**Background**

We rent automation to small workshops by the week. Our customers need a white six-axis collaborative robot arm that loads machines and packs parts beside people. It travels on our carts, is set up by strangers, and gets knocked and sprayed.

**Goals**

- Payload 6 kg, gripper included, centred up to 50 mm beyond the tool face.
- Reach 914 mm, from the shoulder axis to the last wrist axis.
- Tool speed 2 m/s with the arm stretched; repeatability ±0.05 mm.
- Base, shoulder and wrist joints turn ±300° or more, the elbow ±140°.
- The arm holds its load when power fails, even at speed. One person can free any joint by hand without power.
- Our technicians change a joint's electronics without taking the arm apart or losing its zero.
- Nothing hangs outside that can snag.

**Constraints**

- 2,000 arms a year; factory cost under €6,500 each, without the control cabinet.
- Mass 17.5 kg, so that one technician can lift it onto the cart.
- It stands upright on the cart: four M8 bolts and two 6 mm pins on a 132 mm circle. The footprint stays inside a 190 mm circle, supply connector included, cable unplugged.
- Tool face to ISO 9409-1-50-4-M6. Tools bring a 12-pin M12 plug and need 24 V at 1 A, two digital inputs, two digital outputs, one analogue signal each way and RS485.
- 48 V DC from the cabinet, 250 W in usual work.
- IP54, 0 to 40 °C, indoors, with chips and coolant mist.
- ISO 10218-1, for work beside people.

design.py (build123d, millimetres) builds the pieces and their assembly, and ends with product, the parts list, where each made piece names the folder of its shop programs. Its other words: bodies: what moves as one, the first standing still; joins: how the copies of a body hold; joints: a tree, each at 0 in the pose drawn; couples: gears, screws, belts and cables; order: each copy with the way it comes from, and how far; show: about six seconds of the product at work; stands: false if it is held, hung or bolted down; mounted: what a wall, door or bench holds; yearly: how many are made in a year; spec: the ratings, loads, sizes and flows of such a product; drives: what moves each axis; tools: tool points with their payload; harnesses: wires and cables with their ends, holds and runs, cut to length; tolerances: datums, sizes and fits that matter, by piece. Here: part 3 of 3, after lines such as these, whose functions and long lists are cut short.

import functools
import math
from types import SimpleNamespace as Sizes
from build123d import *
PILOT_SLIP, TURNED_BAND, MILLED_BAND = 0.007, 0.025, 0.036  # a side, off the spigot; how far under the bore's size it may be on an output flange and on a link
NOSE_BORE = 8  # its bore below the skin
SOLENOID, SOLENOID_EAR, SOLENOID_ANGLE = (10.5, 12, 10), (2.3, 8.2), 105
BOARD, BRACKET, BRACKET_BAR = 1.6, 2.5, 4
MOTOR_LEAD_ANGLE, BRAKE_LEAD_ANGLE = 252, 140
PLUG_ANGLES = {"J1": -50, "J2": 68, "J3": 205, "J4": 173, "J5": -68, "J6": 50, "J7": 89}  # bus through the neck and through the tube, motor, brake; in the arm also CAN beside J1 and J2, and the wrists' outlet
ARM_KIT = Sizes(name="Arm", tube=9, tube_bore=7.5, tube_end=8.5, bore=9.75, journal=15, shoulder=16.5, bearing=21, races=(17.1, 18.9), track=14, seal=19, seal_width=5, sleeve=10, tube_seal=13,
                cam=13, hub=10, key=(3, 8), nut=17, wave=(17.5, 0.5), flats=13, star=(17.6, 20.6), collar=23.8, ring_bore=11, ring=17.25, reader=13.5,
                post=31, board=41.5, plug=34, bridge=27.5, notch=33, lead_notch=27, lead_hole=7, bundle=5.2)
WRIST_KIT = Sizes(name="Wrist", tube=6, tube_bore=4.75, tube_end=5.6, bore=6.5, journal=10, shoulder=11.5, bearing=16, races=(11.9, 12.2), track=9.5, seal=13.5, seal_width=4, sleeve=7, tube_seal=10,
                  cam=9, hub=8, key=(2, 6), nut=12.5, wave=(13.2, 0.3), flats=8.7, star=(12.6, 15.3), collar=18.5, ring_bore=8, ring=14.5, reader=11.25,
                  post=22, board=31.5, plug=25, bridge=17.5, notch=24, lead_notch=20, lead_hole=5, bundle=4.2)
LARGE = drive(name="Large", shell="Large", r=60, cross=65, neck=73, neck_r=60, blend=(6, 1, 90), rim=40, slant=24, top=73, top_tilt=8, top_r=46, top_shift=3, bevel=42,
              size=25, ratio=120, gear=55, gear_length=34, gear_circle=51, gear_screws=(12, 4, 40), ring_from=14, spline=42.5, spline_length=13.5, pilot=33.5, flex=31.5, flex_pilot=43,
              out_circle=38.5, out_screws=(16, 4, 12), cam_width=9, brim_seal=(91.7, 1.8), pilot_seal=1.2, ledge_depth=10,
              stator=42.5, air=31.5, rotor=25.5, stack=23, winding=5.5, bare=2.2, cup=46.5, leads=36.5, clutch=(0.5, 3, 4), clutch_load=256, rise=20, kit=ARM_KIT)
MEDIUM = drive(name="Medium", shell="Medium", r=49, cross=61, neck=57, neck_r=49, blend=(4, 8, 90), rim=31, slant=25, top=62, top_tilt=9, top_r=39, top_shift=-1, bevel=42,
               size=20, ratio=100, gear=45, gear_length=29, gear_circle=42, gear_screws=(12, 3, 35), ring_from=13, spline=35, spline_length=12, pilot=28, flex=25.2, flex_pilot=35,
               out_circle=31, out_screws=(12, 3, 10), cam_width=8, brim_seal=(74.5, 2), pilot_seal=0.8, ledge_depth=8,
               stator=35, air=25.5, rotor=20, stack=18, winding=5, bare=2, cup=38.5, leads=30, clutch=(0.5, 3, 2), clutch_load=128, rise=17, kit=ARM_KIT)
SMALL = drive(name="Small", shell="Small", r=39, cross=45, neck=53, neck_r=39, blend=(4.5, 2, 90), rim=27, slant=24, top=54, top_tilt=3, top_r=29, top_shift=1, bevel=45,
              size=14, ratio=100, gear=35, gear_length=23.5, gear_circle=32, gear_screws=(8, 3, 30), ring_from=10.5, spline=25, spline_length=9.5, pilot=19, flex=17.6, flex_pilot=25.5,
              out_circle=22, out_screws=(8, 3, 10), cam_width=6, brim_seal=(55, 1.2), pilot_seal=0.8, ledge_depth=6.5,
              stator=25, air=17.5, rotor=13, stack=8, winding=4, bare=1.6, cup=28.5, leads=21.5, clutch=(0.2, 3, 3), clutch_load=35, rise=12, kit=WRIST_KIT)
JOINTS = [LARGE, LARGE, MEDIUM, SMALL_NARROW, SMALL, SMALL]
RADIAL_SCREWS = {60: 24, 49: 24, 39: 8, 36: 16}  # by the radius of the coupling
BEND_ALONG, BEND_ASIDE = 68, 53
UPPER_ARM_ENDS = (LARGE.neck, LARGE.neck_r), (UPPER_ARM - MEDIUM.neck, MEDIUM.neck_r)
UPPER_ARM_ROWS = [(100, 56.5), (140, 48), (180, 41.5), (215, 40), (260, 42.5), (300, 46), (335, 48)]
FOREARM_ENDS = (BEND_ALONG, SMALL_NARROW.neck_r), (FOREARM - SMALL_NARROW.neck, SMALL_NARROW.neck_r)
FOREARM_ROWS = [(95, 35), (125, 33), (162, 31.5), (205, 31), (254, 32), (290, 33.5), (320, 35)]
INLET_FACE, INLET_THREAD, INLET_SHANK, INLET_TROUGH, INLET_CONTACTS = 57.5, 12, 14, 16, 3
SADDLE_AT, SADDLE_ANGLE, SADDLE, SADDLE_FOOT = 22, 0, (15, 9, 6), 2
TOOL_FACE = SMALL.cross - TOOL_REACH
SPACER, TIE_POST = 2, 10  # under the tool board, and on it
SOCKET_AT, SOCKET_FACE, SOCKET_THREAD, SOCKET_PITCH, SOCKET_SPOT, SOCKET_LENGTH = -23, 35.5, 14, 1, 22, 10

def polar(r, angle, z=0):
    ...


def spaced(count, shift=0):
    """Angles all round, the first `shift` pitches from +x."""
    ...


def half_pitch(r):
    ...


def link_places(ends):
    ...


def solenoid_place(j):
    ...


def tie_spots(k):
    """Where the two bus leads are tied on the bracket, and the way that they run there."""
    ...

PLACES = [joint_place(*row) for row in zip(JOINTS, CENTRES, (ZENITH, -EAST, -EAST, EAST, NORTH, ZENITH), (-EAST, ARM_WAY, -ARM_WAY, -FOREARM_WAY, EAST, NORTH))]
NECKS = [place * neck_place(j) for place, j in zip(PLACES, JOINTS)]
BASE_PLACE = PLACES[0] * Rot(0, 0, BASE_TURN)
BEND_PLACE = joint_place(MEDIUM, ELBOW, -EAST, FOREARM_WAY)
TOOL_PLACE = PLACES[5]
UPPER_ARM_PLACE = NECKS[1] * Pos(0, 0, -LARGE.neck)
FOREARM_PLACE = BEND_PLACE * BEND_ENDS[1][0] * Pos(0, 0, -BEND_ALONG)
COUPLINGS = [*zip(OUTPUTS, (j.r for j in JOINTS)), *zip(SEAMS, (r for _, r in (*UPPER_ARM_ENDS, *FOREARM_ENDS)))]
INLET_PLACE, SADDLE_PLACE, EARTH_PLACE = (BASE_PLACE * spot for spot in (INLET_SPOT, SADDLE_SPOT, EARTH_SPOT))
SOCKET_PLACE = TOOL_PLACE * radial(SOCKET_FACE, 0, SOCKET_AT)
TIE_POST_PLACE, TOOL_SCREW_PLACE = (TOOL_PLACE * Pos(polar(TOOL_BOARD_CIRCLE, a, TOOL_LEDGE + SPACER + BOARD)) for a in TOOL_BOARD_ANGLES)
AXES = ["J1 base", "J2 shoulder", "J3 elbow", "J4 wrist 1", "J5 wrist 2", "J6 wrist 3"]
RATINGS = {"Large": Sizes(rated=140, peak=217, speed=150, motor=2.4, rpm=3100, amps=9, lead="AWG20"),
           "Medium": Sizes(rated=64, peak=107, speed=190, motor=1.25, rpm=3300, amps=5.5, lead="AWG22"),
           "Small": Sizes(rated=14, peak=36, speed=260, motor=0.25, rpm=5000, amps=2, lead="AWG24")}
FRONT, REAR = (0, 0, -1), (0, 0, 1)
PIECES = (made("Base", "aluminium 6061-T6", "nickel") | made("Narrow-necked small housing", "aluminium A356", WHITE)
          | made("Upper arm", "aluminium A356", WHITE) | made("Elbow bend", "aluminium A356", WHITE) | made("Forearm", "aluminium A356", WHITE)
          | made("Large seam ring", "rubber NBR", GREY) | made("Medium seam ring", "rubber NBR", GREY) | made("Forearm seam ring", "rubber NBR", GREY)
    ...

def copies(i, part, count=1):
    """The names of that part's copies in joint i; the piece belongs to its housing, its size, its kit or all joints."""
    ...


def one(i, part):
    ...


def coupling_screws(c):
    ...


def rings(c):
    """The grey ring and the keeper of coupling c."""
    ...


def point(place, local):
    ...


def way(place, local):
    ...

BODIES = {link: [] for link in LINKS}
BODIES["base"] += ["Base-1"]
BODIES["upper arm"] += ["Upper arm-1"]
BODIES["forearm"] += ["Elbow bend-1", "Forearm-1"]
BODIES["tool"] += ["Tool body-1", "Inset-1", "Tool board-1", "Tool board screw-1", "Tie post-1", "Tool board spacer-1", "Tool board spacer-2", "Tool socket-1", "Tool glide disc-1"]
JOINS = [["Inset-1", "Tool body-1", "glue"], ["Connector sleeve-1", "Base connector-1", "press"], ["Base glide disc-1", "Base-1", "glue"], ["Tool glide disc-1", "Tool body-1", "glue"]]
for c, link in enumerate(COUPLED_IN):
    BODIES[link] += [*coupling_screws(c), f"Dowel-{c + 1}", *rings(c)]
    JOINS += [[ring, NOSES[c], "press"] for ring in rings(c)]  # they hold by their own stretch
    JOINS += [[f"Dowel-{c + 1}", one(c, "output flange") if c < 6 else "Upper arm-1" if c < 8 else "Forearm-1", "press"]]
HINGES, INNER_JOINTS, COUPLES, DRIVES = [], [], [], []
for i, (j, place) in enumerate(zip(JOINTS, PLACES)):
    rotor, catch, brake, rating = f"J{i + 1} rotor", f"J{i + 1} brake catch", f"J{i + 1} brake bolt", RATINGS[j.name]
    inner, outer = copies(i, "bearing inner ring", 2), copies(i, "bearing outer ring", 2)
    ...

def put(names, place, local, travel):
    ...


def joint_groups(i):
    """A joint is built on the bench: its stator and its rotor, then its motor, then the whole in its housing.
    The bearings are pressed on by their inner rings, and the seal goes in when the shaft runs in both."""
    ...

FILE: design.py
def coupled(c, nose_first, what):
    """Closes coupling c: `what` is pushed home along its axis, and the screws are tightened crosswise. Then the grey ring goes against the lip or mouth, and the keeper fills the gap."""
    place, r = COUPLINGS[c]
    screws = list(zip(coupling_screws(c), spaced(RADIAL_SCREWS[r])))
    crosswise = [screw for pair in zip(screws, screws[len(screws) // 2:]) for screw in pair]
    seals = [{"put": [ring], "in_place": "opened"} for ring in rings(c)]  # they are endless: they wait stretched on the housing and are slid into the seam
    return [put(what, place, REAR if nose_first else FRONT, 20), *(put(name, place, polar(1, a), 16) for name, a in crosswise), *seals]


def link_group(name, ends):
    return {"group": f"{name} with dowels", "steps": [{"put": [f"{name}-1"]}, *(put(f"Dowel-{c + 1}", COUPLINGS[c][0], FRONT, 10) for c in ends)]}


TOOL_END = [{"put": ["Tool body-1"]}, put("Inset-1", TOOL_PLACE, (-1, 0, 0), 10), put(["Tool board spacer-1", "Tool board spacer-2"], TOOL_PLACE, REAR, 40), put("Tool board-1", TOOL_PLACE, REAR, 40),
            put(["Tool board screw-1", "Tie post-1"], TOOL_PLACE, REAR, 45), put("Tool socket-1", SOCKET_PLACE, REAR, 20), put("Tool glide disc-1", TOOL_PLACE, REAR, 25)]
ORDER = [{"put": ["Base-1"]}, put(["Base connector-1", "Connector sleeve-1"], INLET_PLACE, REAR, 35), put("Tie saddle-1", BASE_PLACE, REAR, 40), put(["Saddle screw-1", "Earth screw-1"], BASE_PLACE, REAR, 40),
         put("Base glide disc-1", BASE_PLACE, REAR, 25), *joint_groups(0), *coupled(0, True, "@J1"), *joint_groups(1), *coupled(1, True, "@J2"),
         link_group("Upper arm", (6, 7)), *coupled(6, True, "@Upper arm with dowels"), *joint_groups(2), *coupled(7, False, "@J3"), *coupled(2, False, "Elbow bend-1"),
         link_group("Forearm", (8, 9)), *coupled(8, True, "@Forearm with dowels"), *joint_groups(3), *coupled(9, False, "@J4"),
         *joint_groups(4), *coupled(3, False, "@J5"), *joint_groups(5), *coupled(4, False, "@J6"), {"group": "tool end", "steps": TOOL_END}, *coupled(5, False, "@tool end"),
         *(put(copies(i, part, count), PLACES[i], REAR, 70) for i in range(6) for part, count in (("tube bush", 1), ("cap gasket", 1), ("cap", 1), ("cap screw", 3), ("cap foil", 1)))]


# ---------------------------------------------------------------- wiring
# Supply: 48 V from the cabinet runs with the CAN pair from the base connector through every joint's tube, board to board. Usual work takes 5.2 A; the controller plans
# its moves to 12 A without end and 25 A for the second of a peak, of which the wrists and the tool get 6 A. The base is earthed through the connector.
# Fuses: 12 A, time-lag, in the cabinet for the AWG16 trunk; 10 A at the elbow's outlet for two AWG20 a pole; 6.3 A at each wrist's outlet for AWG20, so that each outlet's fuse
# carries two thirds of its rating at the most; 0.5 A for each brake's leads; 0.25 A before each converter of a drive; 1 A on the tool board.
# The bus is fine-stranded robot wire in PTFE, with a twisted 120 ohm pair for CAN, in a braid. Where it leaves the tube of a joint with two turns of travel it lies in a flat spiral,
# which winds and unwinds like a clock spring; the tool body holds two, one over the other. A spiral is wound on a former and laid in with its joint at mid-travel. Each section is threaded
# before its couplings are closed, so that each link is slid over a lead that hangs free. The arm's plugs pass their tubes; a wrist's contacts are clicked into their housing behind the tube.
# Each drive board makes 5 V and 3.3 V twice, from two converters with a clamp each, for its controller and its monitor; the tool board makes 3.3 V, and 24 V, 1 A for the tool port.
# Motors: leads to J3 of the joint's own board, two a phase in the arm, whose bridge of 100 V transistors gives 9, 5.5 or 2 A without end, and 14, 9 or 4.5 A for the second of a peak.
# Brakes: two leads to J4 of that board, 48 V, 31 mA through two transistors in series, one for each processor; without current the bolt springs into the catch.
# Encoders: both rings of a joint are read by chips on the two faces of its board, and need no cable. The turn that a joint is on is stored when its brake falls in.
# Zero: the joint's ring, or else the dot on the housing's mouth, has only to name the rotor's turn (3 degrees); the bonded ring on the rotor gives the zero within it.
# Safety: the controller reads the motor's ring and the monitor the joint's, each reads the currents by its own shunts and amplifiers and reports to the cabinet, and either can cut the torque and drop the brake.
# Stop: the two-channel stop circuit and the braking resistor are in the cabinet; the drives brake to rest, then it cuts the 48 V and all six bolts fall in. There is no fan.
TOOL_PORT = ["+24V", "GND", "AO", "AI", "DI1", "DI2", "DO1", "DO2", "485A", "485B"]
TOOL_COLOURS = ["brown", "blue", "white", "green", "pink", "yellow", "black", "grey", "red", "violet"]
TRUNK_PINS = {"+48V": [2], "GND": [1], "CANH": [1], "CANL": [2]}  # an XT30 and a plug for the CAN pair
BUS_PINS = {"+48V": [1], "GND": [2], "CANH": [3], "CANL": [4]}
FOREARM_PINS = {"+48V": [1, 4], "GND": [2, 5], "CANH": [3], "CANL": [6]}
CAN_PLUGS, CAN_PAIR = {"J1": "J5", "J2": "J6"}, 1.6  # the pair's size over its two cores
BUS = [("AWG16", 12), ("AWG16", 12), ("AWG16", 12), ("AWG20", 6), ("AWG20", 4.2), ("AWG20", 2.4), ("AWG20", 0.6)]  # power wires and lasting amps of each section
BUS_LENGTHS = [(47, 770, 16), (23, 805, 16), (23, 470, 26), (24, 590, 17), (15, 610, 17), (15, 610, 17), (15, 630, 35)]  # between plugs and ties
# The spirals at rest: outer and inner radius of the centre line, and degrees of wrap; then the levels at which they lie before the output flanges
ARM_SPIRAL, WRIST_SPIRAL, TOOL_SPIRAL = (36, 17, 1125), (26.5, 13, 1125), (21, 12.5, 720)
ARM_SPIRAL_AT, WRIST_SPIRAL_AT, TOOL_SPIRALS_AT = -8.5, -12, (-14, -9.5)
ARM_EXIT, WRIST_EXIT, TOOL_EXIT = [(14, -8.5), (10.5, -7.5), (5.5, -4)], [(11, -11), (8, -8.5), (4, -4)], [(11, -8.5), (8, -6.5), (4, -2.5)]  # radius and level on the way into the funnel
CAN_LEADS, MOTOR_LEADS, BRAKE_LEADS, TOOL_LEADS, EARTH_LEAD = {"J1": 42, "J2": 34}, {"Large": 72, "Medium": 67, "Small": 63}, {"Arm": 50, "Wrist": 45}, 28, 36


def socket_pins(k, ref):
    if k is ARM_KIT:
        return FOREARM_PINS if ref == "J7" else TRUNK_PINS
    return FOREARM_PINS if ref == "J1" else BUS_PINS


def bus_end(i, ref, coil=(), **later):
    """A bus plug on joint i: its ends, its tie, and the way from the tie out of the joint, through the neck (J1), where it may lie in a coil, or through the tube."""
    j, k, place = JOINTS[i], JOINTS[i].kit, PLACES[i]
    (spot, along), top = tie_spots(k)["J1" if ref == "J1" else "J2"], j.bracket + BRACKET + k.bundle / 2
    if ref == "J1":
        down = max(k.notch + 5, j.cup - 7)
        path = [(k.notch + 5, -1, top - 5), (down, 0, j.board + 2), (j.cup + k.bundle, 0, j.back)] + ([] if coil else [(j.cup + k.bundle + 3, 0, j.cross + 5)])
    else:
        path = [polar(k.bundle, PLUG_ANGLES["J2"], top - k.bundle), (0, 0, j.tube_to - 4), (0, 0, j.ledge), (0, 0, 2)]
    trunk = k is ARM_KIT and ref in CAN_PLUGS
    plug = lambda ref: {"board": one(i, "drive board"), "ref": ref, "keyed": "each lead is tied beside its own socket and reaches no other", **later}
    threaded = {"fitted_in_place": True} if k is WRIST_KIT and ref == "J2" else {}
    return Sizes(end=plug(ref) | threaded, can=(plug(CAN_PLUGS[ref]), CAN_LEADS[ref]) if trunk else None, pins=socket_pins(k, ref), rail="+48V" if trunk or ref == "J1" else "+48V_OUT",
                 tie={"tie": one(i, "cable bracket"), "at": point(place, spot + (0, 0, top)), "along": way(place, along), **later}, path=[*(point(place, p) for p in path), *coil])


def bus(n, name, after, first, second, between=()):
    (gauge, amps), lengths = BUS[n], BUS_LENGTHS[n]
    rail = first.rail if first.rail == second.rail else f"{first.rail}>{second.rail}"
    branches = [(end, tie, *side.can) for end, tie, side in (("in_can", "first tie", first), ("out_can", "second tie", second)) if side.can]
    return {"name": name, "after": after, "ends": {"in": first.end, "out": second.end, **{end: plug for end, _, plug, _ in branches}}, "holds": {"first tie": first.tie, "second tie": second.tie},
            "runs": [["in", lengths[0], "first tie"], {"via": ["first tie", lengths[1], *first.path, *between, *second.path[::-1], "second tie"], "cover": "braid"}, ["second tie", lengths[2], "out"],
                     *([end, length, tie] for end, tie, _, length in branches)],
            "wires": [[label, f"in.{a}", f"out.{b}", f"{gauge} flex PTFE {colour}", amps / len(first.pins[net])]
                      for net, label, colour in (("+48V", rail, "red"), ("GND", "GND", "black")) for a, b in zip(first.pins[net], second.pins[net])],
            "cables": [{"kind": "2x0.14 twisted pair, 120 ohm, flex PTFE robot wire", "d": CAN_PAIR, "from": "in_can" if first.can else "in", "to": "out_can" if second.can else "out",
                        "cores": [[net, str(*first.pins[net]), str(*second.pins[net]), colour, 0.05] for net, colour in (("CANH", "yellow"), ("CANL", "green"))]}]}


def motor_leads(i):
    j, k, place, rating = JOINTS[i], JOINTS[i].kit, PLACES[i], RATINGS[JOINTS[i].name]
    root, over, each = polar(j.leads, MOTOR_LEAD_ANGLE, j.stack_to + j.winding), (MOTOR_LEAD_ANGLE + PLUG_ANGLES["J3"]) / 2, 2 if k is ARM_KIT else 1
    bow = [(30, MOTOR_LEAD_ANGLE, 6), (22, over, 15), (26, PLUG_ANGLES["J3"], 24)] if k is ARM_KIT else [(24, MOTOR_LEAD_ANGLE, 6), (22, over, 21)]
    path = [polar(j.leads, MOTOR_LEAD_ANGLE, j.back), *(polar(r, a, j.board + z) for r, a, z in bow)]
    leads = list(enumerate((lead for lead in zip("UVW", ("red", "white", "black")) for _ in range(each)), 1))
    return {"name": f"J{i + 1} motor leads", "after": copies(i, "cap standoff", 3)[-1],
            "ends": {"motor": {"on": one(i, "windings"), "by": "lead", "at": point(place, root), "out": way(place, REAR),
                               "pins": {str(n): point(place, root + polar(k.lead_hole / 3.5, a)) for n, a in enumerate(spaced(len(leads)), 1)}},
                     "board": {"board": one(i, "drive board"), "ref": "J3", "fitted_in_place": True}},
            "runs": [["motor", MOTOR_LEADS[j.name], *(point(place, p) for p in path), "board"]],
            "wires": [[phase, f"motor.{n}", f"board.{n}", f"{rating.lead} silicone {colour}", rating.amps / each] for n, (phase, colour) in leads]}


def brake_leads(i):
    j, k, place, coil = JOINTS[i], JOINTS[i].kit, PLACES[i], PLACES[i] * solenoid_place(JOINTS[i])
    path = [polar(k.board - 2.5, BRAKE_LEAD_ANGLE, j.board), polar(k.plug + 3, (BRAKE_LEAD_ANGLE + PLUG_ANGLES["J4"]) / 2, j.board + 15)]
    return {"name": f"J{i + 1} brake leads", "after": copies(i, "cap standoff", 3)[-1],
            "ends": {"coil": {"on": one(i, "brake solenoid"), "by": "lead", "at": point(coil, (SOLENOID[0] - 3, SOLENOID[1] / 2, 5)), "out": way(coil, (0, 1, 0)), "row": way(coil, (1, 0, 0)), "pitch": 1.25},
                     "board": {"board": one(i, "drive board"), "ref": "J4"}},
            "runs": [["coil", BRAKE_LEADS[k.name], *(point(place, p) for p in path), "board"]],
            "wires": [["+48V_BRAKE", "coil.1", "board.1", "AWG28 silicone red", 0.03], ["BRAKE", "coil.2", "board.2", "AWG28 silicone blue", 0.03]]}


def slack_coil(place, *stations):
    """Points on a coil round the axis of a coupling, every 45 degrees through those (radius, angle, z)."""
    points = [stations[0]]
    for start, end in zip(stations, stations[1:]):
        steps = abs(end[1] - start[1]) // 45
        points += [[a + (b - a) * n / steps for a, b in zip(start, end)] for n in range(1, steps + 1)]
    return [point(place, polar(*p)) for p in points]


def spiral(sizes, start, sense, z):
    """The outer and the inner station of a flat spiral whose outer end lies at that angle; sense: the way round that it winds inward."""
    outer, inner, wrap = sizes
    return [(outer, start, z), (inner, start + sense * wrap, z)]


def into_tube(stations, sense, bend):
    """Those stations, and from the last a bend into the tube: (radius, z) every 45 degrees."""
    return [*stations, *((r, stations[-1][1] + sense * 45 * n, z) for n, (r, z) in enumerate(bend, 1))]


FLOOR_RUN = SADDLE[2] + ARM_KIT.bundle / 2
*INLET_PINS, EARTH_PIN = (point(INLET_PLACE, polar(INLET_CONTACTS, a, -INLET_SHANK)) for a in spaced(5))
INLET = Sizes(end={"on": "Base connector-1", "by": "solder", "at": point(INLET_PLACE, (0, 1, -INLET_SHANK)), "out": way(INLET_PLACE, FRONT), "pins": dict(zip("1234", INLET_PINS))},
              can=None, pins=BUS_PINS, rail="+48V", tie={"tie": "Tie saddle-1", "at": point(SADDLE_PLACE, (-5, 0, FLOOR_RUN)), "along": way(SADDLE_PLACE, (-1, 0, 0))},
              path=slack_coil(BASE_PLACE, (29, 45, -17), (35, 90, -12.5), *into_tube(spiral(ARM_SPIRAL, 135, 1, ARM_SPIRAL_AT), 1, ARM_EXIT)))
TOOL_PLUG = Sizes(end={"board": "Tool board-1", "ref": "J1", "mm2": 0.53}, can=None, pins=BUS_PINS, rail="+48V_IN",  # XA contacts for AWG20
                  tie={"tie": "Tie post-1", "at": point(TIE_POST_PLACE, (0, -4.8, TIE_POST / 2)), "along": way(TOOL_PLACE, (1, 0, 0))},
                  path=slack_coil(TOOL_PLACE, (12, 135, -20.5), (11, 180, -17), (11.5, 225, -14), *spiral(TOOL_SPIRAL, 270 + TOOL_SPIRAL[2], -1, TOOL_SPIRALS_AT[0])[::-1],
                                  *into_tube(spiral(TOOL_SPIRAL, 360 + TOOL_SPIRAL[2], 1, TOOL_SPIRALS_AT[1]), 1, TOOL_EXIT)))
SHOULDER_COIL = slack_coil(NECKS[0], (30, 135, -18), *into_tube(spiral(ARM_SPIRAL, 90, -1, ARM_SPIRAL_AT), -1, ARM_EXIT))
WRIST_COILS = {i: slack_coil(NECKS[i], (21, 135, -18), *into_tube(spiral(WRIST_SPIRAL, 90, -1, WRIST_SPIRAL_AT), -1, WRIST_EXIT)) for i in (4, 5)}
THROUGH_UPPER_ARM = [point(UPPER_ARM_PLACE, (0, 0, z)) for z, _ in UPPER_ARM_ROWS[::3]]
THROUGH_FOREARM = [point(BEND_PLACE, (14, 0, 16 - BEND_ASIDE)), *(point(FOREARM_PLACE, (0, 0, z)) for z, _ in FOREARM_ROWS[::3])]
HARNESSES = [bus(0, "Bus base to J1", "Saddle screw-1", INLET, bus_end(0, "J2", after="@J1")),
             bus(1, "Bus J1 to J2", "@J1", bus_end(0, "J1", SHOULDER_COIL), bus_end(1, "J2", after="@J2")),
             bus(2, "Bus J2 to J3", "@J2", bus_end(1, "J1"), bus_end(2, "J1", after="@J3"), THROUGH_UPPER_ARM),
             bus(3, "Bus J3 to J4", "@J3", bus_end(2, "J7"), bus_end(3, "J1", after="@J4"), THROUGH_FOREARM),
             bus(4, "Bus J4 to J5", "@J4", bus_end(3, "J2"), bus_end(4, "J1", WRIST_COILS[4], after="@J5")),
             bus(5, "Bus J5 to J6", "@J5", bus_end(4, "J2"), bus_end(5, "J1", WRIST_COILS[5], after="@J6")),
             bus(6, "Bus J6 to tool", "Tool socket-1", bus_end(5, "J2", after="@tool end"), TOOL_PLUG),
             {"name": "Earth lead", "after": "Tie saddle-1",
              "ends": {"inlet": {"on": "Base connector-1", "by": "solder", "at": EARTH_PIN, "out": way(INLET_PLACE, FRONT)},
                       "base": {"on": "Earth screw-1", "by": "ring M3", "at": list(EARTH_PLACE.position), "out": way(BASE_PLACE, (1, 0, 0)), "row": way(BASE_PLACE, REAR), "after": "Earth screw-1"}},
              "runs": [["inlet", EARTH_LEAD, "base"]], "wires": [["PE", "inlet.1", "base.1", "AWG16 silicone green-yellow"]]},
             *map(motor_leads, range(6)), *map(brake_leads, range(6)),
             {"name": "Tool port leads", "after": "Tool socket-1",
              "ends": {"socket": {"on": "Tool socket-1", "by": "lead", "at": point(SOCKET_PLACE, (0, 0, -SOCKET_LENGTH)), "out": way(SOCKET_PLACE, FRONT),
                                  "pins": {str(n): point(SOCKET_PLACE, polar(2.5, a, -SOCKET_LENGTH)) for n, a in enumerate(spaced(len(TOOL_PORT)), 1)}},
                       "board": {"board": "Tool board-1", "ref": "J2"}},  # the leads come with their housing, which passes the socket's hole and is pushed in from above
              "runs": [["socket", TOOL_LEADS, "board"]],
              "wires": [[net, f"socket.{n}", f"board.{n}", f"AWG28 silicone {colour}", 1 if n < 3 else 0.1] for n, (net, colour) in enumerate(zip(TOOL_PORT, TOOL_COLOURS), 1)]}]


def spigot_limits(r, width, place=Location()):
    return {"at": point(place, polar(r - NOSE_BORE - PILOT_SLIP, half_pitch(r))), "size": [round(2 * PILOT_SLIP - width, 3), 2 * PILOT_SLIP]}


TOLERANCES = ({f"{j.name} output flange": {"features": [spigot_limits(j.r, TURNED_BAND)]} for j in (LARGE, MEDIUM, SMALL)}
              | {name: {"features": [spigot_limits(r, MILLED_BAND, place) for place, (_, r) in zip(link_places(ends), ends)]} for name, ends in (("Upper arm", UPPER_ARM_ENDS), ("Forearm", FOREARM_ENDS))})


def moved_to(*angles, seconds):
    return {"move": dict(zip(AXES, angles)), "seconds": seconds}


product = {
    "name": "Six-axis collaborative robot arm, 6 kg, 914 mm",
    "yearly": 2000,
    "pieces": PIECES,
    "bodies": BODIES,
    "joins": JOINS,
    "joints": HINGES + INNER_JOINTS,
    "couples": COUPLES,
    "drives": DRIVES,
    "tools": [{"on": "Tool body-1", "at": point(TOOL_PLACE, (0, 0, TOOL_FACE)), "payload_kg": 6}],
    "harnesses": HARNESSES,
    "order": ORDER,
    "tolerances": TOLERANCES,
    "show": [moved_to(0, -16, -1, -17, 0, 0, seconds=0.9), moved_to(0, 14, 4, 18, 0, -90, seconds=0.9), moved_to(100, 5, 20, -20, 80, -90, seconds=1.4),
             moved_to(100, -12, 45, -28, 80, 280, seconds=1.6), moved_to(0, 0, 0, 0, 0, 0, seconds=1.6)],
    "stands": False,
    "mounted": ["Base-1"],
    "spec": {"grams": 17500, "volts": 48, "watts": 250, "ip": 54, "mates": [["Base-1", "PCD 132"], ["Tool body-1", "PCD 50"]]},
}
